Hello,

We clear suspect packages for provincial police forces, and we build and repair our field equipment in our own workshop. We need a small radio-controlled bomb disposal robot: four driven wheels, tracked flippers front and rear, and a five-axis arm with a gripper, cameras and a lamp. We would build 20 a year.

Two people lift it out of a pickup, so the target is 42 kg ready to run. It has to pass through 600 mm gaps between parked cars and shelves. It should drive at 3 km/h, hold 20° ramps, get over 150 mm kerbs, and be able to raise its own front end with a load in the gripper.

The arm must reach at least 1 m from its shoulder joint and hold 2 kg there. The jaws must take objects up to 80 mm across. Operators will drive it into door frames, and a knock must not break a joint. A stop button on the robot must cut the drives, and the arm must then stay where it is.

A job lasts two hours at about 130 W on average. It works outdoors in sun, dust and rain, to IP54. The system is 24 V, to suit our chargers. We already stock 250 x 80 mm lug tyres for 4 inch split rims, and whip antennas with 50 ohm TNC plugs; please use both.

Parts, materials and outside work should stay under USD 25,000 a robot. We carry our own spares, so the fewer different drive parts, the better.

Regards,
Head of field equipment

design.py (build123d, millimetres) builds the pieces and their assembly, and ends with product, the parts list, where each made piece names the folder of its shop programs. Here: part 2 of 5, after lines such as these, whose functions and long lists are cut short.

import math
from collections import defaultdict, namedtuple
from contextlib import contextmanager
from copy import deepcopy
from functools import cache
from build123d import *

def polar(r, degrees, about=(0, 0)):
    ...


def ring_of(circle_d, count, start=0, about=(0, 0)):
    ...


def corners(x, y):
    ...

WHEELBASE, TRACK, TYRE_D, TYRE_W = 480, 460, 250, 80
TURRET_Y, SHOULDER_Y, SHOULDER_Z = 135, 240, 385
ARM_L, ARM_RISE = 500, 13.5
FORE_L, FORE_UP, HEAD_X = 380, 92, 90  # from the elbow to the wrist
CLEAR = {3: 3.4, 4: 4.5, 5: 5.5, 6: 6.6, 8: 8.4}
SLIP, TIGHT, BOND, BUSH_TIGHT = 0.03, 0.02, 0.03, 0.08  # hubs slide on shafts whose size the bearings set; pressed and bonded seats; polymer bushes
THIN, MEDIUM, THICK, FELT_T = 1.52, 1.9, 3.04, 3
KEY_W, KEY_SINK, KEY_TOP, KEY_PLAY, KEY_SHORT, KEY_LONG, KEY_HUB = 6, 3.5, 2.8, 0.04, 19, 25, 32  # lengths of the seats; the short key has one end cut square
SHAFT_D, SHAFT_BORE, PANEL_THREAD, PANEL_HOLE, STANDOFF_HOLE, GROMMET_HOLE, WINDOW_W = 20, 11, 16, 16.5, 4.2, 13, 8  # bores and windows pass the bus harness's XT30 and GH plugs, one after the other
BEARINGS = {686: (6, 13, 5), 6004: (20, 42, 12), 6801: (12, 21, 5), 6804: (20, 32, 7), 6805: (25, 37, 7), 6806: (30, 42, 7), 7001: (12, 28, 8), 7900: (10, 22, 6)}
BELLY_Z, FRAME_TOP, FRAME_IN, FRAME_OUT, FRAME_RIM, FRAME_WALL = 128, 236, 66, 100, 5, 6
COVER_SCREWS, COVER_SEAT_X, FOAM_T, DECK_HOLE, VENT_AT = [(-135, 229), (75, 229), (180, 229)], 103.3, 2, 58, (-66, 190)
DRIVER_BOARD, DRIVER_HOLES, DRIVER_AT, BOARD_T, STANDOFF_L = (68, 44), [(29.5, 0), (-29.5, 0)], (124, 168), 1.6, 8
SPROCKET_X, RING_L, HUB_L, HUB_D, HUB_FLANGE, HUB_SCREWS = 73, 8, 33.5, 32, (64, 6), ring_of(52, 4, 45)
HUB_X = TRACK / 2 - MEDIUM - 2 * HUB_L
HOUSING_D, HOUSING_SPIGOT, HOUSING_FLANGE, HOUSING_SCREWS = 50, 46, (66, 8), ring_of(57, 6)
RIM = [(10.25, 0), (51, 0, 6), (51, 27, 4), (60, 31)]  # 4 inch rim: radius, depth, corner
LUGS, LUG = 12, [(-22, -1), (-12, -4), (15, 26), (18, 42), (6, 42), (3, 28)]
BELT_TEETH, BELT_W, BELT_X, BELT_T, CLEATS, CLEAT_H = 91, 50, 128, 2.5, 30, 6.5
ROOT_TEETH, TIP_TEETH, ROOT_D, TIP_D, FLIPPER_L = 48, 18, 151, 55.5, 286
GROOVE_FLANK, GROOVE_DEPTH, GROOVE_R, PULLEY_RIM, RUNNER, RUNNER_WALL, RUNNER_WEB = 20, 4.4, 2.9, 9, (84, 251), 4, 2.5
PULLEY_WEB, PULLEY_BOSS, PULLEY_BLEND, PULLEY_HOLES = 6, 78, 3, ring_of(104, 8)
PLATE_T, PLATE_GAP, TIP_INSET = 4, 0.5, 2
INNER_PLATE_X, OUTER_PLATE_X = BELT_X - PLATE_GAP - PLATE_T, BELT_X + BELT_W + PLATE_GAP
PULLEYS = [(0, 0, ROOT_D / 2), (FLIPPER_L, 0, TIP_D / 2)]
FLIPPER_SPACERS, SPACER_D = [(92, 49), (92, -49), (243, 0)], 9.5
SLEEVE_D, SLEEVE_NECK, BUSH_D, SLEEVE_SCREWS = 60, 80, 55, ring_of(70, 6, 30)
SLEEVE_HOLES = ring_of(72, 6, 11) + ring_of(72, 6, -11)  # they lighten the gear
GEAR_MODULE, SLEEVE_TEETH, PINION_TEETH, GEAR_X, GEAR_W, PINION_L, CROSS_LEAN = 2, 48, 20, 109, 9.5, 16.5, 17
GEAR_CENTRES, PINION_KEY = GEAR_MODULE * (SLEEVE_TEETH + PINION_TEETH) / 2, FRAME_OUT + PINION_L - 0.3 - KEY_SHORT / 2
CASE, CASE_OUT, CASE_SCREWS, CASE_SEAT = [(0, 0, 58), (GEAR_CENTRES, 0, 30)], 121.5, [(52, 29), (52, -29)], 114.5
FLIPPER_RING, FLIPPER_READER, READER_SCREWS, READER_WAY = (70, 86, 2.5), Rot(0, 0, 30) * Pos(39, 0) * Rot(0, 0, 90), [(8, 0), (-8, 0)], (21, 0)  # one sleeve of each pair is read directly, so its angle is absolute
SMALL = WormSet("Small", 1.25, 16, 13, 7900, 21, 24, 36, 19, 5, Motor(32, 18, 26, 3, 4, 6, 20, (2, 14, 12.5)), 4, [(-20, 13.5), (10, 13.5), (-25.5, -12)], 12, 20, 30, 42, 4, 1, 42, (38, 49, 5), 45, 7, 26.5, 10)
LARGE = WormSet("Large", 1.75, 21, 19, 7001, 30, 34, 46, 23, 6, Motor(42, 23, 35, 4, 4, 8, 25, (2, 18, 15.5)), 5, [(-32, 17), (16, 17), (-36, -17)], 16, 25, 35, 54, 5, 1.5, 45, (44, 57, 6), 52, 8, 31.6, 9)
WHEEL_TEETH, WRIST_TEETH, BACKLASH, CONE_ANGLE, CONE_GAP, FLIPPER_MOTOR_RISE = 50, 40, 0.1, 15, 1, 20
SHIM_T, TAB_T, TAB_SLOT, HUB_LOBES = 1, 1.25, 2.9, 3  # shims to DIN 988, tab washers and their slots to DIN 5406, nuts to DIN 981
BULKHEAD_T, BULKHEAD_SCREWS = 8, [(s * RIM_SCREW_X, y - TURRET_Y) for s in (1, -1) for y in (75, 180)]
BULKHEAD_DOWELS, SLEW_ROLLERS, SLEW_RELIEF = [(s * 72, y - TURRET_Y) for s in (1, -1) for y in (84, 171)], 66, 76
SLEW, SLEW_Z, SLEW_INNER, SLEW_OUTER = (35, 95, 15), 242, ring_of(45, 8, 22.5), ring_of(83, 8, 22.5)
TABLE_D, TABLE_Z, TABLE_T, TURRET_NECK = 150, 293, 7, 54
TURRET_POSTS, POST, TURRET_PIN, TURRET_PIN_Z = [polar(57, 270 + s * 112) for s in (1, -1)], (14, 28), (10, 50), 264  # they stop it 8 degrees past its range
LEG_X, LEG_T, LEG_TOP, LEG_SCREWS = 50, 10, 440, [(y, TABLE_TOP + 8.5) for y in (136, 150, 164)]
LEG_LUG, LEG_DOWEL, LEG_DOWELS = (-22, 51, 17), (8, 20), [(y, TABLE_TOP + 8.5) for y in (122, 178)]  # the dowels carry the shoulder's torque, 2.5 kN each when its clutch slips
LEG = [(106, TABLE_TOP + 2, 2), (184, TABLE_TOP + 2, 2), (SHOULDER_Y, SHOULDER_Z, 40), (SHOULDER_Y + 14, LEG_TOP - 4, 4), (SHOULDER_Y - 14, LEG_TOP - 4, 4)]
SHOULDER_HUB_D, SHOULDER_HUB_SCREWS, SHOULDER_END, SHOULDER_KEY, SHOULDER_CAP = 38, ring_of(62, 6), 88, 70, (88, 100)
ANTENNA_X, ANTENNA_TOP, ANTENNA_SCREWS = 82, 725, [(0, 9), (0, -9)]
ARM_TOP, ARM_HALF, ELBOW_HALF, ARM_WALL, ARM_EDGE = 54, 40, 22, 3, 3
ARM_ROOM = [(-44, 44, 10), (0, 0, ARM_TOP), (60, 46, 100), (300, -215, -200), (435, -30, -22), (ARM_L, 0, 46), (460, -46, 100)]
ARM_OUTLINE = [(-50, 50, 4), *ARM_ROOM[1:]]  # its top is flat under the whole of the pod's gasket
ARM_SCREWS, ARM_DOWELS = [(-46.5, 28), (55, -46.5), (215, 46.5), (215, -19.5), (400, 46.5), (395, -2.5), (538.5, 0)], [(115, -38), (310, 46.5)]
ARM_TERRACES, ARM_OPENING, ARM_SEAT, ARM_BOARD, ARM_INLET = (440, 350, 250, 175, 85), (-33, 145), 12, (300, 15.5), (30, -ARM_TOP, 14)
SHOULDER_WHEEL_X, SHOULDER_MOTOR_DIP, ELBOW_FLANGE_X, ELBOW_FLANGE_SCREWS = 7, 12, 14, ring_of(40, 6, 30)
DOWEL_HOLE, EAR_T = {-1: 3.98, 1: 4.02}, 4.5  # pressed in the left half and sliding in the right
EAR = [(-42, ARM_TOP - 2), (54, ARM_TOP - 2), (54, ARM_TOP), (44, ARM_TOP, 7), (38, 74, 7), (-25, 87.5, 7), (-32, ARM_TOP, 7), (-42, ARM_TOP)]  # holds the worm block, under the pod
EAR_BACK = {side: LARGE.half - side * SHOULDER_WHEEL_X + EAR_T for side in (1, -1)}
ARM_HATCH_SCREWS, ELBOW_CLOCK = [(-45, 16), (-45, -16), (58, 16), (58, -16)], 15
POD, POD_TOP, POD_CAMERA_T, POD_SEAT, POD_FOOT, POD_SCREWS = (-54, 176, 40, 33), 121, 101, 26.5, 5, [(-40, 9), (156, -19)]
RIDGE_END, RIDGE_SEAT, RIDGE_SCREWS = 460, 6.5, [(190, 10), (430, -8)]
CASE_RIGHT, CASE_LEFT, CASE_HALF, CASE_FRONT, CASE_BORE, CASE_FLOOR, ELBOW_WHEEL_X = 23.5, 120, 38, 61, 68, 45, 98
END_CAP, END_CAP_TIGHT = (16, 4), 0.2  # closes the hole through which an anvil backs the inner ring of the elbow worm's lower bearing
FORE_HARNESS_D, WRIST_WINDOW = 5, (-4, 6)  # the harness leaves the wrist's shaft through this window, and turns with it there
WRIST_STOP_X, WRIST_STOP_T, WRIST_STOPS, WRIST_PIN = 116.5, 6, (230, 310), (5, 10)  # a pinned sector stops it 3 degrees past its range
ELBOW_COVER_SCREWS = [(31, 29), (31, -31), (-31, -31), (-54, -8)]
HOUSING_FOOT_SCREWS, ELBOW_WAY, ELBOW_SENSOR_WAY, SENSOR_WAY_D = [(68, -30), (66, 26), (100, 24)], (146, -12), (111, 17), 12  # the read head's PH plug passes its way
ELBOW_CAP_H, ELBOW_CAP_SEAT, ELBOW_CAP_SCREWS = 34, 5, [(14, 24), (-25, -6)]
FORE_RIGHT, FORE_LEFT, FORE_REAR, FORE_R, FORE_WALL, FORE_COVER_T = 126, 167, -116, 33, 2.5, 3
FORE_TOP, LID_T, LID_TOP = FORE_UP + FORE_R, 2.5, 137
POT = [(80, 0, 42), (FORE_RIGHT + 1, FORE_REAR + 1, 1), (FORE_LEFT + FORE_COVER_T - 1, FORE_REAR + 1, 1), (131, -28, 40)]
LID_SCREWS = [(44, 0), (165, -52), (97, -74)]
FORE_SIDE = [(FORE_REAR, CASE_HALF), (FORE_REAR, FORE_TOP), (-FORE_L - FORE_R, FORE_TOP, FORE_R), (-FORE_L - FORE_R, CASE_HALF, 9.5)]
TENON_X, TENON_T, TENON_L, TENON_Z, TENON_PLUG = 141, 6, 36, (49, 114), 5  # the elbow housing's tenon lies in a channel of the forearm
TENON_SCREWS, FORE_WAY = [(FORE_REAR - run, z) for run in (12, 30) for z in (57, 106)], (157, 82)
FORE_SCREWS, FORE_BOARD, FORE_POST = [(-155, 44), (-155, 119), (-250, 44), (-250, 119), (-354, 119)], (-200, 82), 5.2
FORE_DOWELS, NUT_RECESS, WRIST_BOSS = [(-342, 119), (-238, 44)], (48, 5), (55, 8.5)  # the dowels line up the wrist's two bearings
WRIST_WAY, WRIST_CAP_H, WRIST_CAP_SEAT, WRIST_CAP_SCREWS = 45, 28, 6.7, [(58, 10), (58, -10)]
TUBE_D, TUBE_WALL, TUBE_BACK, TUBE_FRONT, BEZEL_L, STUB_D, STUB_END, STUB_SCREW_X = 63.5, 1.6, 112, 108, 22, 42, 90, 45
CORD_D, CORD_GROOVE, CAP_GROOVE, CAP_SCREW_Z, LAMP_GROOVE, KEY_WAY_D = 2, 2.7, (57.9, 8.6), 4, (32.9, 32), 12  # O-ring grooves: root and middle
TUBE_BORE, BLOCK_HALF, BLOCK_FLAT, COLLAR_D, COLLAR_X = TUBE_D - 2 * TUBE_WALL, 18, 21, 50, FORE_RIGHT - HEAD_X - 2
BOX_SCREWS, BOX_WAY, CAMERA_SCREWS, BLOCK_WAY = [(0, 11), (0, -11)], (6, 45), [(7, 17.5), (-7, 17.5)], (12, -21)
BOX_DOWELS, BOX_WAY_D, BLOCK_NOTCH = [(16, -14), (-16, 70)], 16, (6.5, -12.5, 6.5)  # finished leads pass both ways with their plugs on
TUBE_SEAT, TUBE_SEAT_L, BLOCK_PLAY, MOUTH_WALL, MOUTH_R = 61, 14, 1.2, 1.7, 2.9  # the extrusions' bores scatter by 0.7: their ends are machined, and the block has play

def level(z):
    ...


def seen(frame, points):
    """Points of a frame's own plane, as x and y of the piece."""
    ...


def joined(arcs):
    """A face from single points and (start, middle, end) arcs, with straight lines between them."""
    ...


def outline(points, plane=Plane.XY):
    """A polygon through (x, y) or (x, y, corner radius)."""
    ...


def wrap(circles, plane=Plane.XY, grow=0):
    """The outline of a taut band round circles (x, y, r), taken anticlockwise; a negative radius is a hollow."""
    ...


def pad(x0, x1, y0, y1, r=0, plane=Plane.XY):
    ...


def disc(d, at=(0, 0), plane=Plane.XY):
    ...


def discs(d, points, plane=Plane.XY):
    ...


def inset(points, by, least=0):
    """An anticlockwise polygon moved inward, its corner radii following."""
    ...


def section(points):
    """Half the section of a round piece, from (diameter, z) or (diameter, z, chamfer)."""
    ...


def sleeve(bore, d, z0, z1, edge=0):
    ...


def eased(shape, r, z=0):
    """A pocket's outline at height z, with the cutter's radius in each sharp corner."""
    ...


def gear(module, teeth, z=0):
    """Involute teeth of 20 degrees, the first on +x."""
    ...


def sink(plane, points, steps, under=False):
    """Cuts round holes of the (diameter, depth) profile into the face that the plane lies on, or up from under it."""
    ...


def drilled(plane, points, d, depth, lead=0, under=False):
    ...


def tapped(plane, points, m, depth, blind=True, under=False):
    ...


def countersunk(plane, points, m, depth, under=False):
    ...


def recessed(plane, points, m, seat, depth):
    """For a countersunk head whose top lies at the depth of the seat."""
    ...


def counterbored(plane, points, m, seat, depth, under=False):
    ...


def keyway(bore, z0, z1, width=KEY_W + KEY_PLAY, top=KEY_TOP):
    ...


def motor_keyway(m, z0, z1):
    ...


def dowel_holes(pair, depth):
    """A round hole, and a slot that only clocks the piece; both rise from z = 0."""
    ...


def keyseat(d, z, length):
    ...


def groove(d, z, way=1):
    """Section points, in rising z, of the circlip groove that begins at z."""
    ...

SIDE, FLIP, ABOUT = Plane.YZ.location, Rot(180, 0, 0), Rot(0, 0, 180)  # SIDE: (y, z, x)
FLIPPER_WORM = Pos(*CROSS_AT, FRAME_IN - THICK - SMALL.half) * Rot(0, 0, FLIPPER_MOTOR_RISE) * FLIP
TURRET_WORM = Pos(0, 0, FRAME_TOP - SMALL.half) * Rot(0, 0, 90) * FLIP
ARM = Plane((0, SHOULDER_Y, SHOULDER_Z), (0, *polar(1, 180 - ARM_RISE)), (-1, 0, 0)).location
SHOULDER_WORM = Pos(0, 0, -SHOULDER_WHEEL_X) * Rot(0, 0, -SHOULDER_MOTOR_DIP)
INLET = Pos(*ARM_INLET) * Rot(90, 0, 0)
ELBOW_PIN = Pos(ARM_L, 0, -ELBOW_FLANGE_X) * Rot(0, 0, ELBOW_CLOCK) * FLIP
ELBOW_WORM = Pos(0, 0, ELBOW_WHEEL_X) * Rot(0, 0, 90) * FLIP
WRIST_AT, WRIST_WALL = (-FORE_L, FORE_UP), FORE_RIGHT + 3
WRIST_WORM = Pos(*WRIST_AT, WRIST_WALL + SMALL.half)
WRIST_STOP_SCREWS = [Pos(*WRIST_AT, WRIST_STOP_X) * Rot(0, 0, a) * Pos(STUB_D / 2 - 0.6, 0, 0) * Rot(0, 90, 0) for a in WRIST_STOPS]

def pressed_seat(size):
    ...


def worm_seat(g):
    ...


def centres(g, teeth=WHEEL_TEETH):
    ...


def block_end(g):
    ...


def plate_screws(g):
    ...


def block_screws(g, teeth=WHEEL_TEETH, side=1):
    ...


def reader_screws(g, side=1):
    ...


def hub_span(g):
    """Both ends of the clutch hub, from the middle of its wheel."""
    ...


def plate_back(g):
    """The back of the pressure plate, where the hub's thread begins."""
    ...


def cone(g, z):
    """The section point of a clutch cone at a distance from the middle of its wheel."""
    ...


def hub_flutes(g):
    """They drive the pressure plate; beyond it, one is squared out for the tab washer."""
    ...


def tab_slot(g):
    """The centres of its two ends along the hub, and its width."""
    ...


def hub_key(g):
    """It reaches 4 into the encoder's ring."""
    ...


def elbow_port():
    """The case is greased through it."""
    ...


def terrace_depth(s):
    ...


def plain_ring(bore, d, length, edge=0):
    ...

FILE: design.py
def tyre_lug(side):
    r, w = TYRE_D / 2, TYRE_W / 2
    with BuildPart() as lug:
        revolve(outline([(88, -w), (r - 5, -w, 14), (r, -8), (r, 8), (r - 5, w, 14), (88, w)], Plane.XZ), Axis.Z)
        extrude(outline([(u, side * z) for u, z in LUG], Plane.YZ.offset(-90)), -40, mode=Mode.INTERSECT)
    return lug.part


def make_tyre():
    """Its beads are drawn as the rim halves squeeze them"""
    lugs, wall = [tyre_lug(1), tyre_lug(-1)], [RIM[2], RIM[3], (78, 37, 25), (112, 37, 24)]
    with BuildPart() as tyre:
        revolve(outline(wall + [(p[0], -p[1], *p[2:]) for p in wall[::-1]], Plane.XZ), Axis.Z)
        add([Rot(0, 0, 180 * k / LUGS) * deepcopy(lugs[k % 2]) for k in range(2 * LUGS)])
    return tyre.part


# ================================================================ flippers
def make_sleeve():
    """Gear and bearing tube of a flipper"""
    neck, end = INNER_PLATE_X - GEAR_X, HUB_X - 2.3 - GEAR_X
    with BuildPart() as part:
        extrude(gear(GEAR_MODULE, SLEEVE_TEETH), GEAR_W)
        revolve(section([(0, GEAR_W), (SLEEVE_NECK, GEAR_W), (SLEEVE_NECK, neck), (SLEEVE_D - 0.1, neck), (SLEEVE_D - 0.1, end, 0.5), (0, end)]), Axis.Z)
        drilled(level(end), [(0, 0)], BUSH_D, end, 0.5)
        drilled(level(1), [(0, 0)], FLIPPER_RING[1] + 0.1, 1)
        tapped(level(neck), SLEEVE_SCREWS, 4, 9)
        drilled(Plane.XY, SLEEVE_HOLES, 10, GEAR_W - 1, under=True)
    return part.part


def make_pinion():
    start = GEAR_X - FRAME_OUT
    with BuildPart() as pinion:
        extrude(gear(GEAR_MODULE, PINION_TEETH, start), GEAR_W)
        revolve(section([(0, 0), (23.5, 0), (23.5, 0.5), (31, 0.5), (31, start), (0, start)]), Axis.Z)
        drilled(Plane.XY, [(0, 0)], SHAFT_D + SLIP, PINION_L, 0.5, under=True)
        drilled(level(PINION_L), [(0, 0)], 28, GEAR_W, under=True)
        keyway(SHAFT_D, 0, PINION_L)
    return pinion.part


def make_cross_shaft():
    wheel, clip = FLIPPER_WORM.position.Z, FRAME_OUT + PINION_L
    low, high = hub_span(SMALL)
    with BuildPart() as shaft:
        revolve(section([(SHAFT_BORE, -clip - 2.7), (SHAFT_D, -clip - 2.7, 0.5), *groove(SHAFT_D, -clip, -1), *groove(SHAFT_D, wheel - high, -1), *groove(SHAFT_D, wheel - low),
                         *groove(SHAFT_D, clip), (SHAFT_D, clip + 2.7, 0.5), (SHAFT_BORE, clip + 2.7)]), Axis.Z)
        keyseat(SHAFT_D, wheel - (low + high) / 2, KEY_HUB)
        for s in (1, -1):
            keyseat(SHAFT_D, s * PINION_KEY, KEY_SHORT)
    return shaft.part


def make_gear_case():
    depth = CASE_OUT - FRAME_OUT - MEDIUM
    with BuildPart() as case:
        extrude(wrap(CASE), depth)
        chamfer(case.edges().group_by(Axis.Z)[-1], 2)
        drilled(Plane.XY, [(0, 0)], GEAR_MODULE * (SLEEVE_TEETH + 4), depth - 2, under=True)
        drilled(Plane.XY, [(GEAR_CENTRES, 0)], GEAR_MODULE * (PINION_TEETH + 4), depth - 2, under=True)
        drilled(level(depth), [(0, 0)], SLEEVE_NECK + 1.5, depth)
        recessed(level(depth), CASE_SCREWS, 5, CASE_OUT - CASE_SEAT, depth)
    return case.part


def make_gear_case_plate():
    with BuildPart() as plate:
        extrude(wrap(CASE), MEDIUM)
        drilled(level(MEDIUM), [(0, 0)], HOUSING_FLANGE[0] + 0.5, MEDIUM)
        drilled(level(MEDIUM), [(GEAR_CENTRES, 0)], 34, MEDIUM)
        extrude(FLIPPER_READER * wrap([(-10, 2, 3), (-10, -10, 3), (12, -14, 3), (*READER_WAY, 9)]), MEDIUM, mode=Mode.SUBTRACT)  # for the read head and its lead
        drilled(level(MEDIUM), CASE_SCREWS, CLEAR[5], MEDIUM)
    return plate.part


def make_gear_case_seal():
    """Greased felt between the gear case and the flipper's inner plate"""
    return plain_ring(SLEEVE_NECK, 94, FELT_T)


def flipper_plate(bore, holes, hole_d):
    panels = [(wrap(PULLEYS, grow=-9) & pad(*ends, -80, 80)) - discs(16, FLIPPER_SPACERS[:2]) for ends in ((62, 233), (253, 273))]
    with BuildPart() as plate:
        extrude(wrap(PULLEYS, grow=1), PLATE_T)
        for panel in panels:
            extrude(eased(panel, 7, 1.5), PLATE_T, dir=(0, 0, 1), mode=Mode.SUBTRACT)
        extrude(wrap([(FLIPPER_L + s * 4, 0, 3.3) for s in (-1, 1)]), PLATE_T, mode=Mode.SUBTRACT)  # the belt is tensioned in this slot
        drilled(level(PLATE_T), [(0, 0)], bore, PLATE_T)
        drilled(level(PLATE_T), holes, hole_d, PLATE_T)
        countersunk(level(PLATE_T), FLIPPER_SPACERS, 4, PLATE_T)
    return plate.part


def make_inner_plate():
    with BuildPart() as plate:
        add(flipper_plate(SLEEVE_D, ring_of(121, 14)[2:-1], 22))
        drilled(level(PLATE_T), SLEEVE_SCREWS, CLEAR[4], PLATE_T)
    return plate.part


def make_outer_plate():
    return flipper_plate(HUB_D + 4, ring_of(112, 9)[1:], 28)


def make_flipper_spacer():
    length = BELT_W + 2 * PLATE_GAP
    with BuildPart() as spacer:
        revolve(sleeve(0, SPACER_D - 0.3, 0, length, 0.5), Axis.Z)
        tapped(level(length), [(0, 0)], 4, 9)
        tapped(Plane.XY, [(0, 0)], 4, 9, under=True)
    return spacer.part


def make_runner():
    """Both runs of the belt slide on the flanges of this I-beam; 620 N from a stair's edge stress them to half their strength"""
    (start, end), width, under_teeth = RUNNER, BELT_W + 0.6, -2.8
    (x0, y0), (x1, _), lean, boss = *FLIPPER_SPACERS[::2], (ROOT_D - TIP_D) / 2 / FLIPPER_L, 7.5
    flange = lambda x: (x, (ROOT_D / 2 + under_teeth - RUNNER_WALL - lean * x) / math.sqrt(1 - lean ** 2), 7)
    half = [(x1 - 2 * boss, 2, 1), (end - 3, 1.7 * boss, 7), flange(end - 3), flange(x0 + 2 * boss), (start + 3, y0 - 2 * boss, 7)]
    pocket = half + [(x, -y, r) for x, y, r in half[::-1]]
    with BuildPart() as runner:
        extrude(wrap(PULLEYS, grow=under_teeth) & pad(start, end, -80, 80), width, dir=(0, 0, 1))
        for s in (1, -1):
            extrude(outline(pocket, level((width + s * RUNNER_WEB) / 2)), width, dir=(0, 0, s), mode=Mode.SUBTRACT)
        drilled(level(width), FLIPPER_SPACERS, SPACER_D, width)
    return runner.part


def pulley_outline(d, teeth):
    """T10 grooves. Their flanks are straight over the whole height of the belt's teeth"""
    root, run = d / 2 - GROOVE_DEPTH + GROOVE_R, 5
    return disc(d) - [wrap([(root, 0, GROOVE_R), (root + run, 0, GROOVE_R + run * math.sin(math.radians(GROOVE_FLANK)))], Rot(0, 0, 360 * k / teeth)) for k in range(teeth)]


def make_root_pulley():
    """Its web stands under the middle of the rim: 620 N from a stone on one edge stress it to 28 MPa"""
    seat, rim, bore = HUB_X + HUB_FLANGE[1] - BELT_X, ROOT_D / 2 - PULLEY_RIM, HUB_FLANGE[0] / 2 + 1
    near, far = (BELT_W - PULLEY_WEB) / 2, (BELT_W + PULLEY_WEB) / 2
    with BuildPart() as pulley:
        extrude(pulley_outline(ROOT_D, ROOT_TEETH), BELT_W, dir=(0, 0, 1))
        revolve(outline([(0, 0), (rim, 0), (rim, near, PULLEY_BLEND), (bore, near), (bore, seat), (0, seat)], Plane.XZ), Axis.Z, mode=Mode.SUBTRACT)
        revolve(outline([(PULLEY_BOSS / 2, far, PULLEY_BLEND), (rim, far, PULLEY_BLEND), (rim, BELT_W), (PULLEY_BOSS / 2, BELT_W)], Plane.XZ), Axis.Z, mode=Mode.SUBTRACT)
        drilled(level(BELT_W), [(0, 0)], HUB_D + 0.2, BELT_W)
        drilled(level(far), PULLEY_HOLES, 12, PULLEY_WEB)
        countersunk(level(BELT_W), HUB_SCREWS, 5, BELT_W)
    return pulley.part


def make_tip_pulley():
    seat, deep = BEARINGS[6801][1] - BUSH_TIGHT, BEARINGS[6801][2] + 1.6
    with BuildPart() as pulley:
        extrude(pulley_outline(TIP_D, TIP_TEETH), BELT_W, dir=(0, 0, 1))
        sink(level(BELT_W), [(0, 0)], [(seat + 1, 0), (seat, 0.5), (seat, deep), (18, deep), (18, BELT_W - deep), (seat, BELT_W - deep), (seat, BELT_W - 0.5), (seat + 1, BELT_W)])
        drilled(level(BELT_W), ring_of(34, 9, 180 / TIP_TEETH), 8.5, BELT_W)
    return pulley.part


def make_tip_pin():
    length, seat = BELT_W + 2 * PLATE_GAP, TIP_INSET + BEARINGS[6801][2]
    with BuildPart() as pin:
        revolve(section([(0, 0), (12, 0, 0.3), (12, seat), (14, seat), (14, length - seat), (12, length - seat), (12, length, 0.3), (0, length)]), Axis.Z)
        tapped(level(length), [(0, 0)], 6, 10)
        tapped(Plane.XY, [(0, 0)], 6, 10, under=True)
    return pin.part


def make_tip_ring():
    """Keeps a tip bearing from walking out of the pulley"""
    return plain_ring(12.1, 14.6, TIP_INSET - 0.1)


BELT_WRAP = 180 - math.degrees(math.acos((ROOT_D - TIP_D) / 2 / FLIPPER_L))  # half the wrap on the root pulley


def belt_place(u):
    """The place on the belt's inner face u teeth from the back of the root pulley; x points outward."""
    side, u = (1, u) if u <= BELT_TEETH / 2 else (-1, BELT_TEETH - u)
    leaves, meets = BELT_WRAP * ROOT_TEETH / 360, BELT_TEETH / 2 - (180 - BELT_WRAP) * TIP_TEETH / 360
    angle = 180 + side * (min(u, leaves) * 360 / ROOT_TEETH + max(u - meets, 0) * 360 / TIP_TEETH)
    share = min(max((u - leaves) / (meets - leaves), 0), 1)
    return Pos(*polar((ROOT_D + share * (TIP_D - ROOT_D)) / 2, angle, (share * FLIPPER_L, 0))) * Rot(0, 0, angle)


def make_belt():
    tooth, cleat = [(0.5, -2.7), (0.5, 2.7), (-2.5, 1.65), (-2.5, -1.65)], [(1, -5), (BELT_T + CLEAT_H, -3), (BELT_T + CLEAT_H, 3), (1, 5)]
    with BuildPart() as belt:
        with BuildSketch():
            add(wrap(PULLEYS, grow=BELT_T) - wrap(PULLEYS))
            add([outline(seen(belt_place(k), tooth)) for k in range(BELT_TEETH)])
            add([outline(seen(belt_place(k * BELT_TEETH / CLEATS), cleat)) for k in range(CLEATS)])
        extrude(amount=BELT_W)
    return belt.part


# ================================================================ worm drives
def worm_groove(g):
    """Lead, root diameter and the groove's width at its root."""
    lead = round(math.pi * g.module, 3)
    return lead, g.d1 - 2.5 * g.module, round(lead / 2 - 2.5 * g.module * math.tan(math.radians(20)) + BACKLASH / 2, 2)


def worm(g):
    (lead, root, flat), journal, end = worm_groove(g), BEARINGS[g.bearing][0] + TIGHT / 2, block_end(g)  # ground to k5
    tip, neck, tail = g.d1 + 2 * g.module, round(root - 0.3, 1), -g.far - BEARINGS[g.bearing][2]
    wide = flat / 2 + ((tip - root) / 2 + 0.2) * math.tan(math.radians(20))
    gap = outline([(root / 2, -flat / 2), (tip / 2 + 0.2, -wide), (tip / 2 + 0.2, wide), (root / 2, flat / 2)], Plane.XZ)
    turn = Solid.sweep(gap, Wire([Edge.make_helix(lead, lead, g.d1 / 2)]), is_frenet=True)
    with BuildPart() as part:
        revolve(Rot(0, 0, 90) * section([(0, tail), (journal, tail, 0.5), (journal, -g.far), (neck, -g.far), (neck, -g.thread), (tip, -g.thread), (tip, g.thread), (neck, g.thread),
                                         (neck, g.near), (journal, g.near), (journal, end, 0.3), (0, end)]), Axis.Z)
        for k in range(-4, 4):
            add(Pos(0, 0, k * lead) * deepcopy(turn), mode=Mode.SUBTRACT)
        drilled(level(end), [(0, 0)], g.motor.shaft + 0.02, end - tail)
        motor_keyway(g.motor, tail, end)
    return part.part


def wheel_flank(g, teeth, r, z, side):
    """The angle of a tooth's flank at a radius and height: as far as the worm's thread lets it reach while it rolls through the mesh."""
    limits = []
    for turn in range(-100, 101):
        toward, along = polar(r, turn / 4)
        height = centres(g, teeth) - toward
        beyond = math.hypot(height, z) - g.d1 / 2
        half = (math.pi * g.module / 2 - BACKLASH) / 2 + beyond * math.tan(math.radians(20))
        if beyond < 1.3 * g.module:
            limits.append(side * turn / 4 + math.degrees((half + side * (g.module / 2 * math.atan2(z, height) - along)) / (g.module * teeth / 2)))
    return side * min(limits)


def wheel_section(g, teeth, z):
    """Through the throated teeth, at a distance from the wheel's middle."""
    under = lambda r: centres(g, teeth) - math.sqrt(r ** 2 - z ** 2)
    root, tip = under(g.d1 / 2 + 1.25 * g.module), min(under(g.d1 / 2 - g.module), g.module * (teeth + 3) / 2)
    radii = (root, (root + tip) / 2, tip)
    flanks = [[(r, wheel_flank(g, teeth, r, z, side)) for r in radii[::-side]] for side in (-1, 1)]
    return level(z) * joined([[polar(r, 360 * k / teeth + angle) for r, angle in flank] for k in range(teeth) for flank in flanks])


def worm_wheel(g, teeth, half_throat=False):
    """It wraps the worm; with half a throat, its other half is helical and it slides into mesh."""
    sections, half = [wheel_section(g, teeth, share * g.width) for share in (-0.5, -0.25, 0, 0.25, 0.5)], g.width / 2
    if half_throat:
        sections[:2] = [Pos(0, 0, -half) * Rot(0, 0, -math.degrees(g.width / g.d1 / teeth)) * sections[2]]
    with BuildPart() as wheel:
        loft(sections, ruled=True)
        revolve(section([(0, -half), cone(g, -half), cone(g, 0), cone(g, half), (0, half)]), Axis.Z, mode=Mode.SUBTRACT)
    return wheel.part


def clutch_hub(g):
    (low, high), back, rim, (ends, slot) = hub_span(g), plate_back(g), cone(g, -g.width / 2 - CONE_GAP), tab_slot(g)
    with BuildPart() as hub:
        revolve(section([(g.bore + SLIP, low, 0.5), (rim[0], low, 0.5), rim, cone(g, -CONE_GAP), (g.hub, -CONE_GAP), (g.hub, back - 2), (g.hub - 2, back - 2), (g.hub - 2, back),
                         (g.hub, back), (g.hub, high - 3, 1), (g.bore + 3.5, high - 3), (g.bore + 3.5, high), (g.bore + SLIP, high)]), Axis.Z)
        keyway(g.bore, low, high)
        extrude(discs(6.5, hub_flutes(g)), high, mode=Mode.SUBTRACT)
        extrude(wrap([(0, z, slot / 2) for z in ends], Plane.YZ.offset(TAB_SLOT - g.hub / 2)), -TAB_SLOT - 1, mode=Mode.SUBTRACT)
    return hub.part


def pressure_plate(g):
    """The sliding cone; its lobes centre it and drive it in the hub's flutes."""
    rim, back = cone(g, g.width / 2 + CONE_GAP), plate_back(g)
    with BuildPart() as plate:
        revolve(section([(0, CONE_GAP), cone(g, CONE_GAP), rim, (rim[0], back), (0, back)]), Axis.Z)
        extrude(eased(disc(g.hub + 3.6) - discs(6.4, hub_flutes(g)), 1.7), back, dir=(0, 0, 1), mode=Mode.SUBTRACT)
    return plate.part


def worm_block(g):
    """Carries both bearings of a worm in one bore; x runs along the worm, and the wheel lies toward -y."""
    end, half, seat, width = block_end(g), g.square / 2, worm_seat(g), BEARINGS[g.bearing][2]
    face, relief = Plane.YZ.offset(end), g.module * (WHEEL_TEETH + 2) + 2
    with BuildPart() as block:
        extrude(outline([(-end, -half), (end, -half), (end, half), (5 - end, half), (-end, half - 5)], level(-g.half)), 2 * g.half)
        drilled(level(g.half), [(0, -centres(g))], relief, 2 * g.half)
        extrude(pad(1 - g.far, g.far - 1, -centres(g), relief / 2 - centres(g) + 0.3, 8.5), g.half, both=True, mode=Mode.SUBTRACT)
        drilled(face, [(0, 0)], seat, end + g.far + width, 0.5)
        drilled(face, [(0, 0)], round(seat) - 5, 2 * end)
        tapped(face, [p for p in plate_screws(g) if p[0] > 0], g.motor.screw, 2 * g.motor.screw)
        tapped(face, [p for p in plate_screws(g) if p[0] < 0], g.motor.screw, end / 2, blind=False)
        tapped(level(g.half), g.mounts, g.mount, 9)
        tapped(level(-g.half), g.mounts, g.mount, 9, under=True)
    return block.part


def motor_plate(g):
    half = g.square / 2
    with BuildPart() as plate:
        extrude(pad(-half, half, -half, half, 3.5), g.plate)
        drilled(level(g.plate), [(0, 0)], g.motor.pilot + 0.1, g.plate)
        drilled(level(g.plate), plate_screws(g), CLEAR[g.motor.screw], g.plate)
        countersunk(Plane.XY, ring_of(g.motor.circle, 4), g.motor.screw, g.plate, under=True)
    return plate.part


def make_small_worm():
    return worm(SMALL)


def make_large_worm():
    return worm(LARGE)


def make_small_worm_wheel():
    return worm_wheel(SMALL, WHEEL_TEETH)


def make_wrist_worm_wheel():
    return worm_wheel(SMALL, WRIST_TEETH, half_throat=True)


def make_large_worm_wheel():
    return worm_wheel(LARGE, WHEEL_TEETH)


def make_small_clutch_hub():
    return clutch_hub(SMALL)


def make_large_clutch_hub():
    return clutch_hub(LARGE)


def make_small_pressure_plate():
    return pressure_plate(SMALL)


def make_large_pressure_plate():
    return pressure_plate(LARGE)


def make_small_worm_block():
    return worm_block(SMALL)


def make_large_worm_block():
    return worm_block(LARGE)


def make_small_motor_plate():
    return motor_plate(SMALL)


def make_large_motor_plate():
    return motor_plate(LARGE)


# ================================================================ turret and shoulder
def bulkhead_seat(point):
    """The height of the bulkhead's top at a point: lower under the roller ring."""
    return SLEW_Z - FRAME_TOP - 1 if math.hypot(*point) < SLEW[1] / 2 else BULKHEAD_T


def make_bulkhead():
    side = [(92, -68, 4), (92, -50, 4), (62, -36, 10), (62, 22, 10), (92, 35, 4), (92, 54, 4)]
    top, seat, relief = level(BULKHEAD_T), SLEW_Z - FRAME_TOP, BULKHEAD_T - bulkhead_seat((0, 0))
    with BuildPart() as bulkhead:
        extrude(outline(side + [(-x, y, r) for x, y, r in side[::-1]]), BULKHEAD_T)
        sink(top, [(0, 0)], [(SLEW[1] + 0.1, 0), (SLEW[1] + 0.1, BULKHEAD_T - seat), (SLEW_RELIEF, BULKHEAD_T - seat), (SLEW_RELIEF, relief), (28, relief), (28, BULKHEAD_T)])
        drilled(top, seen(TURRET_WORM, block_screws(SMALL)[2:]), 12, relief)
        for pair in (BULKHEAD_DOWELS[:2], BULKHEAD_DOWELS[2:]):
            dowel_holes(pair, BULKHEAD_T)
        drilled(top, BULKHEAD_SCREWS, CLEAR[5], BULKHEAD_T)
        tapped(top, SLEW_OUTER, 4, BULKHEAD_T, blind=False)
        tapped(top, TURRET_POSTS, 6, BULKHEAD_T, blind=False)
        tapped(top, seen(TURRET_WORM, reader_screws(SMALL)), 3, BULKHEAD_T, blind=False)
        for point in seen(TURRET_WORM, block_screws(SMALL)):
            countersunk(level(bulkhead_seat(point)), [point], 4, BULKHEAD_T)
    return bulkhead.part


def make_turret_shaft():
    """From the roller ring's top face"""
    ring_top = SLEW_Z + SLEW[2]
    wheel, top, (low, high) = TURRET_WORM.position.Z - ring_top, TABLE_Z - ring_top, hub_span(SMALL)
    end, shoulder = wheel - high - 4, wheel - low + SMALL.ring
    with BuildPart() as shaft:
        revolve(section([(SHAFT_BORE, end, 1), (SHAFT_D, end, 0.5), *groove(SHAFT_D, wheel - high, -1), (SHAFT_D, shoulder), (24, shoulder), (24, -10), (SLEW[0] - SLIP, -10, 0.5), (SLEW[0] - SLIP, 0),
                         (TURRET_NECK, 0), (TURRET_NECK, top), (30 - SLIP, top), (30 - SLIP, top + 3.5, 0.5), (25, top + 3.5), (25, 0), (SHAFT_BORE, 0)]), Axis.Z)
        drilled(level(top), SLEW_INNER, CLEAR[4], top)
        drilled(Plane.YZ.offset(-TURRET_NECK / 2), [(0, TURRET_PIN_Z - ring_top)], TURRET_PIN[0] - TIGHT, 17, under=True)
        keyseat(SHAFT_D, wheel - hub_key(SMALL), KEY_HUB)
    return shaft.part


def make_stop_post():
    return plain_ring(6.4, *POST)


def make_turret_seal():
    """Greased felt between the deck and the turntable"""
    return plain_ring(TURRET_NECK, 72, FELT_T)


def make_turntable():
    with BuildPart() as table:
        extrude(disc(TABLE_D), TABLE_T)
        chamfer(table.edges().sort_by(Axis.Z)[-1], 1)
        extrude([pad(s * (LEG_X - 11), s * LEG_X, *LEG_LUG[:2], 3, level(TABLE_T)) for s in (1, -1)], LEG_LUG[2])
        drilled(Plane.XY, [(0, 0)], 30, 4, 0.5, under=True)
        drilled(level(TABLE_T), [(0, 0)], GROMMET_HOLE, TABLE_T)
        drilled(level(TABLE_T), SLEW_INNER, CLEAR[4], TABLE_T)
        tapped(Plane.YZ.offset(LEG_X), [(y - TURRET_Y, z - TABLE_Z) for y, z in LEG_SCREWS], 6, 2 * LEG_X, blind=False)
        drilled(Plane.YZ.offset(LEG_X), [(y - TURRET_Y, z - TABLE_Z) for y, z in LEG_DOWELS], LEG_DOWEL[0] - TIGHT, 2 * LEG_X)
    return table.part


def leg(bore):
    with BuildPart() as part:
        extrude(wrap(LEG), LEG_T)
        drilled(Plane.XY, [(SHOULDER_Y, SHOULDER_Z)], bore, LEG_T, 0.5, under=True)
        drilled(level(LEG_T), LEG_SCREWS, CLEAR[6], LEG_T)
        drilled(level(LEG_T), LEG_DOWELS, LEG_DOWEL[0] - TIGHT, LEG_T)
        tapped(Plane.ZX.offset(LEG_TOP), seen(Pos(LEG_T / 2, SHOULDER_Y), ANTENNA_SCREWS), 4, 8)
    return part.part


def make_left_leg():
    return leg(LARGE.bore + SLIP)


def make_right_leg():
    with BuildPart() as part:
        add(leg(SHOULDER_HUB_D))
        tapped(level(LEG_T), seen(SIDE.inverse() * ARM * SHOULDER_WORM, SHOULDER_HUB_SCREWS), 5, LEG_T, blind=False)
    return part.part


def make_shoulder_hub():
    """Takes the shoulder's torque from the shaft into the right leg"""
    end, bore = SHOULDER_END - LEG_X - LEG_T, LARGE.bore + SLIP
    with BuildPart() as hub:
        revolve(section([(bore, -9, 0.5), (SHOULDER_HUB_D - SLIP, -9, 0.5), (SHOULDER_HUB_D - SLIP, 0), (75, 0), (75, 7, 0.5), (42, 7), (42, end - 1, 0.5), (bore, end - 1, 0.5)]), Axis.Z)
        keyway(LARGE.bore, -9, end)
        drilled(level(7), SHOULDER_HUB_SCREWS, CLEAR[5], 7)
    return hub.part


def make_shoulder_cap():
    d, top, boss = SHOULDER_CAP[0], SHOULDER_CAP[1] - LEG_X - LEG_T, SHOULDER_END - LEG_X - LEG_T
    with BuildPart() as cap:
        revolve(section([(0, boss), (16, boss), (16, top - 2.5), (d - 4, top - 2.5, 2), (d - 4, 0.5), (d, 0.5), (d, top, 2), (0, top)]), Axis.Z)
        countersunk(level(top), [(0, 0)], 5, top)
    return cap.part


def make_shoulder_shaft():
    """z runs to the right, from the middle plane"""
    d, wheel, left = LARGE.bore, -SHOULDER_WHEEL_X, -LEG_X - LEG_T
    collar = wheel - LARGE.half - BEARINGS[6805][2]
    with BuildPart() as shaft:
        revolve(section([(0, 65), (14, 65), (14, left - 4), (d, left - 4, 0.5), *groove(d, left, -1), (d, -LEG_X), (28, -LEG_X), (28, collar), (d, collar),
                         *groove(d, wheel + hub_span(LARGE)[1] + BEARINGS[6805][2]), (d, SHOULDER_END, 1), (0, SHOULDER_END)]), Axis.Z)
        tapped(level(SHOULDER_END), [(0, 0)], 5, 10)
        keyseat(d, wheel + hub_key(LARGE), KEY_HUB)
        keyseat(d, SHOULDER_KEY, KEY_HUB)
    return shaft.part


def make_antenna_bracket():
    reach = ANTENNA_X - LEG_X - LEG_T / 2
    with BuildPart() as bracket:
        extrude(wrap([(-2, 12, 3), (-2, -12, 3), (reach, 0, 11)]), THICK)
        drilled(level(THICK), ANTENNA_SCREWS, CLEAR[4], THICK)
        drilled(level(THICK), [(reach, 0)], CLEAR[6], THICK)
    return bracket.part


# ================================================================ upper arm
def arm_flank(side):
    """The tapering outer face of the right (1) or left (-1) half."""
    return Plane((0, 0, side * ARM_HALF), (ARM_L, 0, side * (ELBOW_HALF - ARM_HALF)), (ARM_HALF - ELBOW_HALF, 0, side * ARM_L))

ARM_HATCH = arm_flank(-1).location * Pos(ARM_BOARD[0], -ARM_BOARD[1], THICK) * FLIP  # on the hatch's outer face, z inward


def arm_shell(side, floor, island, island_top):
    """One half of the upper arm. Its floor follows the taper in terraces, and an island is left for the bearing."""
    way, room = (0, 0, side), wrap(ARM_ROOM, grow=-ARM_WALL) - discs(14, ARM_SCREWS + ARM_DOWELS)
    with BuildPart() as shell:
        extrude(wrap(ARM_OUTLINE), ARM_HALF + 5, dir=way)
        split(bisect_by=arm_flank(side), keep=Keep.BOTTOM)
        fillet(shell.faces().sort_by(Axis((0, 0, 0), way))[-1].edges(), ARM_EDGE)
        extrude(eased(room, 6.5), floor, dir=way, mode=Mode.SUBTRACT)
        for s in ARM_TERRACES:
            depth, bay = terrace_depth(s), room & pad(-100, s, -100, 100)
            extrude(eased(bay, 6.5), min(depth, island_top), dir=way, mode=Mode.SUBTRACT)
            if depth > island_top:
                extrude(eased(bay - island, 6.5), depth, dir=way, mode=Mode.SUBTRACT)
        extrude(pad(*ARM_OPENING, ARM_TOP - 2 * ARM_WALL, ARM_TOP), EAR_BACK[side] - EAR_T, dir=way, mode=Mode.SUBTRACT)
        extrude(outline(EAR, level(side * (EAR_BACK[side] - EAR_T))), EAR_T, dir=way)
        countersunk(level(side * EAR_BACK[side]), seen(SHOULDER_WORM, block_screws(LARGE)[:2]), 5, EAR_T, under=side < 0)
        drilled(level(ARM_HALF + 5), [(0, 0)], 34, 2 * ARM_HALF + 10)
        drilled(level(side * island_top), [(0, 0)], BEARINGS[6805][1] - TIGHT * (side < 0), BEARINGS[6805][2], 0.5, under=side > 0)
        tapped(Plane.ZX.offset(ARM_TOP), [(z, s) for s, z in POD_SCREWS + RIDGE_SCREWS if z * side > 0], 3, ARM_WALL, blind=False)
        drilled(Plane.XY, ARM_DOWELS, DOWEL_HOLE[side], 9, under=side > 0)
    return shell.part


def make_right_arm_half():
    lie = Vector(1, 0).get_angle(Vector(ARM_DOWELS[1]) - Vector(ARM_DOWELS[0]))
    with BuildPart() as half:
        add(arm_shell(1, 18, disc(46), hub_span(LARGE)[1] - SHOULDER_WHEEL_X))
        tapped(Plane.XY, ARM_SCREWS, 4, 9, under=True)
        extrude(wrap([(*polar(s, lie, ARM_DOWELS[1]), DOWEL_HOLE[1] / 2) for s in (-1, 1)]), 9, mode=Mode.SUBTRACT)  # the second dowel only clocks it
        drilled(INLET * Pos(0, 0, 1), [(0, 0)], GROMMET_HOLE, ARM_WALL + 2)
    return half.part


def make_left_arm_half():
    mount, holes = SHOULDER_WHEEL_X + LARGE.half, seen(SHOULDER_WORM, block_screws(LARGE))
    with BuildPart() as half:
        add(arm_shell(-1, ELBOW_FLANGE_X, disc(62) + pad(-60, 30, 0, 60), mount))
        extrude(Pos(*ARM_BOARD) * pad(-40, 40, -23, 23, 6), -ARM_HALF, mode=Mode.SUBTRACT)  # the driver board comes out here
        tapped(ARM_HATCH * Pos(0, 0, THICK), ARM_HATCH_SCREWS, 3, 7, blind=False, under=True)
        drilled(level(-EAR_BACK[-1]), holes[2:], 13, 10)
        countersunk(level(-EAR_BACK[-1]), holes[2:], 5, EAR_T, under=True)
        tapped(level(-mount), seen(SHOULDER_WORM, reader_screws(LARGE)), 3, 5)
        counterbored(level(-ARM_HALF - 5), ARM_SCREWS, 4, ARM_HALF + 5 - ARM_SEAT, ARM_HALF + 5, under=True)
        drilled(level(-ELBOW_FLANGE_X), [(ARM_L, 0)], 24, 12, 0.5)
        tapped(level(-ELBOW_FLANGE_X), seen(ELBOW_PIN, ELBOW_FLANGE_SCREWS), 5, 12, blind=False)
    return half.part


def make_arm_hatch():
    """Carries and cools the upper arm's driver board"""
    with BuildPart() as hatch:
        extrude(pad(-51, 64, -26, 28, 5), THICK)
        drilled(level(THICK), DRIVER_HOLES, STANDOFF_HOLE, THICK)
        countersunk(Plane.XY, ARM_HATCH_SCREWS, 3, THICK, under=True)
    return hatch.part


def pod_plan(by=0, z=0):
    back, front, wide, narrow = POD
    return outline(inset([(back, -wide, 10), (front, -narrow, 10), (front, narrow, 10), (back, wide, 10)], by), level(z))


def ear_relief():
    return pad(EAR[0][0] + 3, EAR[1][0] - 3, 0, EAR_BACK[-1] + 0.2)


def make_pod():
    """Covers the shoulder's worm drive and holds the overview camera; y points to the left and z up from the arm's top."""
    height, posts, foot = POD_TOP - ARM_TOP, [(s, -z) for s, z in POD_SCREWS], 0.7 * FOAM_T
    with BuildPart() as pod:
        extrude(pod_plan(0, foot), height - foot)
        chamfer(pod.edges().group_by(Axis.Z)[-1], 4)
        loft([pod_plan(POD_FOOT, foot), pod_plan(POD_FOOT, 3), pod_plan(2, 7), pod_plan(2, height - 5)], ruled=True, mode=Mode.SUBTRACT)
        extrude(pod_plan(4.5, height - 5), 3, mode=Mode.SUBTRACT)
        extrude(ear_relief(), 7, mode=Mode.SUBTRACT)
        extrude(discs(13, posts), height - 2)
        recessed(level(height), posts, 3, height - POD_SEAT, height)
        drilled(Plane.YZ.offset(POD[1]), [(0, POD_CAMERA_T - ARM_TOP)], PANEL_HOLE, 2)
    return pod.part


def make_pod_gasket():
    """The pod's posts leave it squeezed by three tenths"""
    with BuildPart() as gasket:
        extrude(pod_plan(), FOAM_T)
        extrude([pod_plan(POD_FOOT), ear_relief()], FOAM_T, mode=Mode.SUBTRACT)
    return gasket.part


def make_arm_ridge():
    """The bevelled fairing that runs from the pod to the elbow, and steps in on the way."""
    rows = [(POD[1] + 0.5, 30, 17, 19), (330, 25, 17, 13), (345, 19, 13, 11), (RIDGE_END, 17, 13, 6)]  # s, half width at the foot and at the top, height
    with BuildPart() as ridge:
        loft([outline([(-foot, 0), (foot, 0), (foot, 1), (top, h), (-top, h), (-foot, 1)], Plane.YZ.offset(s)) for s, foot, top, h in rows], ruled=True)
        loft([outline([(-h, 0), (h, 0), (0, h)], Plane.YZ.offset(s)) for s, h in ((205, 15), (410, 6))], ruled=True, mode=Mode.SUBTRACT)
        recessed(level(20), [(s, -z) for s, z in RIDGE_SCREWS], 3, 20 - RIDGE_SEAT, 20)
    return ridge.part


def make_elbow_shaft():
    """From the face of its flange; the harness runs right through its bore"""
    wheel, (low, high) = ELBOW_WHEEL_X - ELBOW_FLANGE_X, hub_span(SMALL)
    clip, shoulder = wheel - low + SMALL.ring + BEARINGS[6804][2], CASE_RIGHT - ELBOW_FLANGE_X
    with BuildPart() as shaft:
        revolve(section([(SHAFT_BORE, -5, 0.5), (50, -5, 0.5), (50, 0), (24 - SLIP, 0), (24 - SLIP, shoulder, 0.3), (SHAFT_D, shoulder), *groove(SHAFT_D, wheel - high, -1), *groove(SHAFT_D, clip),
                         (SHAFT_D, clip + 3.5, 0.5), (SHAFT_BORE, clip + 3.5)]), Axis.Z)
        drilled(Plane.XY, ELBOW_FLANGE_SCREWS, CLEAR[5], 5)
        keyseat(SHAFT_D, wheel - hub_key(SMALL), KEY_HUB)
    return shaft.part


# ================================================================ forearm
def make_elbow_case():
    worm_at, end, seat, width = (ELBOW_WHEEL_X, -centres(SMALL)), block_end(SMALL), worm_seat(SMALL), BEARINGS[SMALL.bearing][2]
    top, left, recess = level(CASE_HALF), Plane.YZ.offset(CASE_LEFT), SMALL.square / 2 + 0.5
    with BuildPart() as case:
        extrude(outline([(CASE_RIGHT, CASE_HALF, 14), (CASE_RIGHT, -32, 16), (58, -CASE_FRONT, 50), (CASE_LEFT, -CASE_FRONT), (CASE_LEFT, CASE_HALF)], level(-CASE_HALF)), 2 * CASE_HALF)
        drilled(left, [(0, 0)], CASE_BORE, CASE_LEFT - CASE_FLOOR, 0.5)
        drilled(left, [(0, 0)], 36, CASE_LEFT)
        drilled(Plane.YZ.offset(CASE_RIGHT), [(0, 0)], *BEARINGS[6004][1:], 0.5, under=True)
        extrude(Pos(*worm_at, end) * pad(-recess, recess, -recess, recess, 3.5), CASE_HALF - end, mode=Mode.SUBTRACT)
        drilled(level(end), [worm_at], seat, end + SMALL.far + width, 0.5)
        drilled(level(-CASE_HALF), [worm_at], END_CAP[0], CASE_HALF, 0.5, under=True)  # the anvil's way
        tapped(level(end), seen(Pos(*worm_at), plate_screws(SMALL)[:2]), 3, 12, blind=False)
        tapped(level(end), seen(Pos(*worm_at), plate_screws(SMALL)[2:]), 3, 6)
        tapped(top, HOUSING_FOOT_SCREWS[:2], 5, 10)
        tapped(top, HOUSING_FOOT_SCREWS[2:], 5, 18, blind=False)
        drilled(top, [ELBOW_SENSOR_WAY], SENSOR_WAY_D, 15)
        tapped(left, ELBOW_COVER_SCREWS, 3, 6)
        tapped(level(-CASE_HALF), [elbow_port()], 6, 6, blind=False, under=True)
    return case.part


def make_elbow_cover():
    inner = ELBOW_WHEEL_X + SMALL.half - CASE_LEFT
    with BuildPart() as cover:
        extrude(pad(-CASE_FRONT, CASE_HALF, -CASE_HALF, CASE_HALF - 0.3, 2), 3)
        revolve(section([(0, inner), (CASE_BORE - 0.05, inner), (CASE_BORE - 0.05, 0), (40, 0), (40, 14), (0, 14)]), Axis.Z)
        drilled(level(14), [(0, 0)], pressed_seat(6804), 12 - inner, 0.5)
        drilled(level(14), [(0, 0)], 28, 14 - inner)
        countersunk(level(3), ELBOW_COVER_SCREWS, 3, 3)
        tapped(level(3), seen(ELBOW_WORM, reader_screws(SMALL, -1)) + ELBOW_CAP_SCREWS, 3, 3 - inner, blind=False)
    return cover.part


def make_elbow_cap():
    """Covers the harness where it turns out of the elbow's shaft and up into the housing."""
    way = (ELBOW_WAY[1], CASE_HALF)
    with BuildPart() as cap:
        extrude(wrap([(0, 0, 23), (*ELBOW_CAP_SCREWS[0], 5.5), (*way, 12), (*ELBOW_CAP_SCREWS[1], 5.5)]), ELBOW_CAP_H)
        chamfer(cap.edges().group_by(Axis.Z)[-1], 1.5)
        extrude(wrap([(0, 0, 20.2), (*way, 9)]), ELBOW_CAP_H - 2, mode=Mode.SUBTRACT)
        split(bisect_by=Plane.XZ.offset(0.2 - CASE_HALF))
        recessed(level(ELBOW_CAP_H), ELBOW_CAP_SCREWS, 3, ELBOW_CAP_H - ELBOW_CAP_SEAT, ELBOW_CAP_H)
    return cap.part


def make_elbow_housing():
    """The cranked root of the forearm, round the elbow's upright motor."""
    top, floor, nose = FORE_TOP - LID_T, CASE_HALF + 3, Plane.XZ.offset(-FORE_REAR)
    room = wrap([POT[0], (123, FORE_REAR + 22, 12.5), (157.5, FORE_REAR + 22, 12.5), POT[3]], grow=-FORE_WALL) - discs(9, LID_SCREWS)
    with BuildPart() as housing:
        extrude(wrap(POT, level(CASE_HALF)), top - CASE_HALF)
        extrude(eased(room, 10, floor), top, dir=(0, 0, 1), mode=Mode.SUBTRACT)
        drilled(level(floor), [(ELBOW_WHEEL_X, -centres(SMALL))], SMALL.motor.d + 1, 3)
        drilled(level(floor), [ELBOW_WAY], GROMMET_HOLE, 3)
        drilled(level(floor), [ELBOW_SENSOR_WAY], SENSOR_WAY_D, 3)
        drilled(level(floor), HOUSING_FOOT_SCREWS, CLEAR[5], 3)
        tapped(level(top), LID_SCREWS, 3, 7)
        for x, length in ((TENON_X + TENON_T, TENON_L), (FORE_LEFT - 0.1, TENON_PLUG)):
            extrude(pad(TENON_X, x, TENON_Z[0] + SLIP, TENON_Z[1] - SLIP, 0, nose), length)
        drilled(Plane.YZ.offset(TENON_X + TENON_T), TENON_SCREWS, CLEAR[5], TENON_T)
        drilled(nose.offset(TENON_PLUG), [FORE_WAY], 16, 22)
    return housing.part


def make_elbow_lid():
    height = LID_TOP - FORE_TOP + LID_T
    with BuildPart() as lid:
        extrude(wrap([POT[0], (131, -57, 40), POT[3]], grow=-0.3), height)
        chamfer(lid.edges().group_by(Axis.Z)[-1], 1.5)
        extrude(wrap(POT), LID_T)
        drilled(Plane.XY, [(ELBOW_WHEEL_X, -centres(SMALL))], SMALL.motor.d + 2, height - 2, under=True)  # room for the brake
        countersunk(level(height), LID_SCREWS, 3, height)
    return lid.part


def make_forearm():
    """From its right face; x runs to the rear and y up."""
    depth, wall, boss = FORE_LEFT - FORE_RIGHT, WRIST_WALL - FORE_RIGHT, HEAD_X + BLOCK_FLAT + 2 - FORE_RIGHT
    lugs = [wrap([(*p, 4.5), (*min(FORE_SCREWS, key=lambda q: math.dist(p, q)), 4.5)]) for p in FORE_DOWELS]
    room = (outline(inset(FORE_SIDE, FORE_WALL)) & pad(-500, FORE_SCREWS[0][0] + 1.5, 0, 200)) - lugs - discs(9, FORE_SCREWS)
    posts, channel = seen(Pos(*FORE_BOARD), DRIVER_HOLES), level(TENON_X - FORE_RIGHT)
    with BuildPart() as arm:
        extrude(outline(FORE_SIDE), depth)
        fillet(arm.edges().group_by(Axis.Z)[0].sort_by(Axis.X)[:-1], 4)
        extrude(disc(STUB_D - 1, WRIST_AT), boss)
        extrude(eased(room, 7, wall), depth, dir=(0, 0, 1), mode=Mode.SUBTRACT)
        extrude(discs(7, posts, level(wall)), FORE_POST)
        tapped(level(wall + FORE_POST), posts, 3, 5.2)
        drilled(level(boss), [WRIST_AT], pressed_seat(6804), wall - 2 - boss, 0.5, under=True)
        for place in WRIST_STOP_SCREWS:
            tapped(Pos(0, 0, -FORE_RIGHT) * place * Pos(0, 0, 0.2), [(0, 0)], 4, 6, blind=False)
        drilled(level(wall), [WRIST_AT], 28, wall)
        countersunk(Plane.XY, seen(WRIST_WORM, block_screws(SMALL, WRIST_TEETH, -1)), 4, wall, under=True)
        tapped(level(wall), seen(WRIST_WORM, reader_screws(SMALL, -1)), 3, wall, blind=False)
        tapped(level(depth), FORE_SCREWS, 3, 6)
        drilled(level(depth), FORE_DOWELS, DOWEL_HOLE[-1], 6)
        extrude(pad(FORE_REAR - TENON_L - 10, FORE_REAR, *TENON_Z, 0, channel), depth, mode=Mode.SUBTRACT)
        tapped(channel, TENON_SCREWS, 5, 10)
    return arm.part


def make_forearm_cover():
    """Carries the wrist's outer bearing. It lies on the worm block and is screwed to it, so that the tooth force goes straight back to the worm"""
    top = WRIST_WORM.position.Z + SMALL.nose + BEARINGS[6804][2] - FORE_LEFT
    with BuildPart() as cover:
        extrude(outline(FORE_SIDE), FORE_COVER_T)
        fillet(cover.edges().group_by(Axis.Z)[-1].sort_by(Axis.X)[:-1], 2)
        extrude(disc(WRIST_BOSS[0], WRIST_AT), WRIST_BOSS[1])
        extrude(disc(38, WRIST_AT), top)
        drilled(level(top), [WRIST_AT], pressed_seat(6804), BEARINGS[6804][2], 0.5)
        drilled(level(top), [WRIST_AT], 28, top)
        drilled(Plane.XY, [WRIST_AT], *NUT_RECESS, under=True)
        drilled(level(FORE_COVER_T), [(WRIST_AT[0] + WRIST_WAY, FORE_UP)], GROMMET_HOLE, FORE_COVER_T)
        dowel_holes(FORE_DOWELS, FORE_COVER_T)
        countersunk(level(FORE_COVER_T), FORE_SCREWS, 3, FORE_COVER_T)
        countersunk(level(FORE_COVER_T), seen(WRIST_WORM, block_screws(SMALL, WRIST_TEETH, -1)), 4, FORE_COVER_T)
        tapped(level(FORE_COVER_T), seen(Pos(*WRIST_AT), WRIST_CAP_SCREWS), 3, FORE_COVER_T, blind=False)
    return cover.part


def make_wrist_cap():
    """Covers the harness where it turns into the wrist's shaft"""
    with BuildPart() as cap:
        extrude(wrap([(0, 0, WRIST_BOSS[0] / 2 + 2.5), (52, 0, 19)]), WRIST_CAP_H)
        chamfer(cap.edges().group_by(Axis.Z)[-1], 1.5)
        extrude(wrap([(0, 0, WRIST_BOSS[0] / 2 + 0.4), (WRIST_WAY, 0, 9)]), WRIST_CAP_H - 2, mode=Mode.SUBTRACT)
        recessed(level(WRIST_CAP_H), WRIST_CAP_SCREWS, 3, WRIST_CAP_H - WRIST_CAP_SEAT, WRIST_CAP_H)
    return cap.part


# ================================================================ head
def make_wrist_shaft():
    """From the middle of the camera tube to the left"""
    wheel, (low, high), width = WRIST_WORM.position.Z - HEAD_X, hub_span(SMALL), BEARINGS[6804][2]
    collar, clip, end = wheel + low - SMALL.ring - width, wheel + high + width, -BLOCK_FLAT - 11
    with BuildPart() as shaft:
        revolve(section([(SHAFT_BORE, end), (SHAFT_D, end, 1), (SHAFT_D, -BLOCK_FLAT), (18.4, -BLOCK_FLAT), (18.4, 2 - BLOCK_FLAT), (SHAFT_D, 2 - BLOCK_FLAT), (SHAFT_D, BLOCK_FLAT), (23.5, BLOCK_FLAT),
                         (23.5, collar), (SHAFT_D, collar), *groove(SHAFT_D, clip), (SHAFT_D, clip + 3.5, 0.5), (SHAFT_BORE, clip + 3.5, 2)]), Axis.Z)
        keyseat(SHAFT_D, 0, KEY_LONG)
        drilled(Plane.YZ.offset(12), [(0, WRIST_STOP_X - HEAD_X)], WRIST_PIN[0] - TIGHT, 9)
        keyseat(SHAFT_D, wheel + hub_key(SMALL), KEY_HUB)
        extrude(wrap([(0, z, WINDOW_W / 2) for z in WRIST_WINDOW], Plane.XZ), SHAFT_D, mode=Mode.SUBTRACT)
    return shaft.part


def make_wrist_stop():
    """Fills the half of the wrist's boss that the shaft's pin must not enter"""
    apex = (0, -WRIST_PIN[0] / 2)
    with BuildPart() as sector:
        extrude((disc(BEARINGS[6804][1] - 0.1) - disc(24)) & outline([apex, polar(30, 183, apex), (0, -40), polar(30, -3, apex)]), WRIST_STOP_T / 2, both=True)
        for angle in WRIST_STOPS:
            drilled(Rot(0, 0, angle) * Plane.YZ.offset(17).location, [(0, 0)], 4.1, 7)
    return sector.part


def make_wrist_collar():
    """Gives the camera tube a flat face for the wrist's seal"""
    face = Plane.YZ.offset(COLLAR_X)
    with BuildPart() as collar:
        extrude(outline([(*p, 1.5) for p in corners(COLLAR_D / 2, COLLAR_D / 2)], face), -12)
        drilled(face, [(0, 0)], STUB_D + 0.5, 12)
        extrude(disc(TUBE_D), COLLAR_D, both=True, mode=Mode.SUBTRACT)
    return collar.part


def make_wrist_seal():
    return plain_ring(STUB_D - 1, COLLAR_D, FELT_T)


def make_wrist_block():
    """Keys the camera tube to the wrist's shaft. It slides in freely, and its screws draw it down on to the tube's bore"""
    x, y, r = BLOCK_NOTCH
    with BuildPart() as block:
        extrude(disc(TUBE_BORE) & disc(TUBE_BORE, (0, -BLOCK_PLAY)) & pad(-BLOCK_FLAT, BLOCK_FLAT, -40, 40), BLOCK_HALF, both=True)
        extrude(pad(x, 40, -40, y, r), BLOCK_HALF, both=True, mode=Mode.SUBTRACT)
        drilled(Plane.YZ.offset(BLOCK_FLAT), [(0, 0)], SHAFT_D + SLIP, 2 * BLOCK_FLAT, 0.5)
        extrude(pad(0, SHAFT_D / 2 + KEY_TOP, -(KEY_W + KEY_PLAY) / 2, (KEY_W + KEY_PLAY) / 2, 0, Plane.YZ), BLOCK_FLAT, both=True, mode=Mode.SUBTRACT)
        drilled(Plane.XY, [(0, 0)], 14, BLOCK_HALF)
        drilled(level(BLOCK_HALF), CAMERA_SCREWS, CLEAR[4], 2 * BLOCK_HALF)
        tapped(Plane.XZ.offset(TUBE_BORE / 2), BOX_SCREWS, 6, 12.5)
    return block.part


def make_camera_tube():
    with BuildPart() as tube:
        revolve(Rot(0, 0, 90) * sleeve(TUBE_BORE, TUBE_D, -TUBE_BACK, TUBE_FRONT), Axis.Z)
        drilled(level(TUBE_FRONT), [(0, 0)], TUBE_SEAT, TUBE_SEAT_L, 0.4)
        drilled(level(-TUBE_BACK), [(0, 0)], TUBE_SEAT, TUBE_SEAT_L, 0.4, under=True)
        drilled(Plane.YZ.offset(TUBE_D), [(0, 0)], STUB_D + 1, 2 * TUBE_D)
        drilled(Plane.YZ.offset(TUBE_D), [(0, CAP_SCREW_Z - TUBE_BACK)], CLEAR[3], 2 * TUBE_D)
        drilled(Plane.XZ.offset(TUBE_D / 2), BOX_SCREWS, CLEAR[6], 5)
        drilled(Plane.XZ.offset(TUBE_D / 2), [BOX_WAY], BOX_WAY_D, 8)
    return tube.part


def make_camera_bezel():
    with BuildPart() as bezel:
        revolve(section([(52, -8), (TUBE_SEAT - 0.2, -8, 0.5), (TUBE_SEAT - 0.2, 0), (TUBE_D, 0, 0.5), (TUBE_D, BEZEL_L, 1), (56.3, BEZEL_L), (56.3, BEZEL_L - 4), (52, BEZEL_L - 4)]), Axis.Z)
    return bezel.part


def make_tube_cap():
    """Closes the back of the camera tube; its shelf carries the head's driver board"""
    posts, spigot, (root, z) = [(0, 44 + x) for x, _ in DRIVER_HOLES], TUBE_SEAT - 0.3, CAP_GROOVE
    seat = [(spigot, z - 1.2), (root, z - 1.2), (root, z + 0.8), (spigot, z + 2.2)]  # the O-ring's groove; one flank slopes, so that it prints without support
    with BuildPart() as cap:
        revolve(section([(0, -5), (TUBE_D, -5, 3), (TUBE_D, 0), (spigot, 0), *seat, (spigot, 12.5, 0.5), (50, 12.5), (50, -2), (0, -2)]), Axis.Z)
        extrude(pad(-8, 8, -15, -10, 0, level(-2)), 82)
        extrude([outline([(-10, z - 8), (-6, z - 4), (-6, z + 4), (-10, z + 4)], Plane.YZ.offset(-4)) for _, z in posts], 8)
        drilled(Plane.XZ.offset(15), posts, 2.3, 9)
        drilled(Plane.YZ.offset(TUBE_D), [(0, CAP_SCREW_Z)], 2.3, 2 * TUBE_D)
    return cap.part
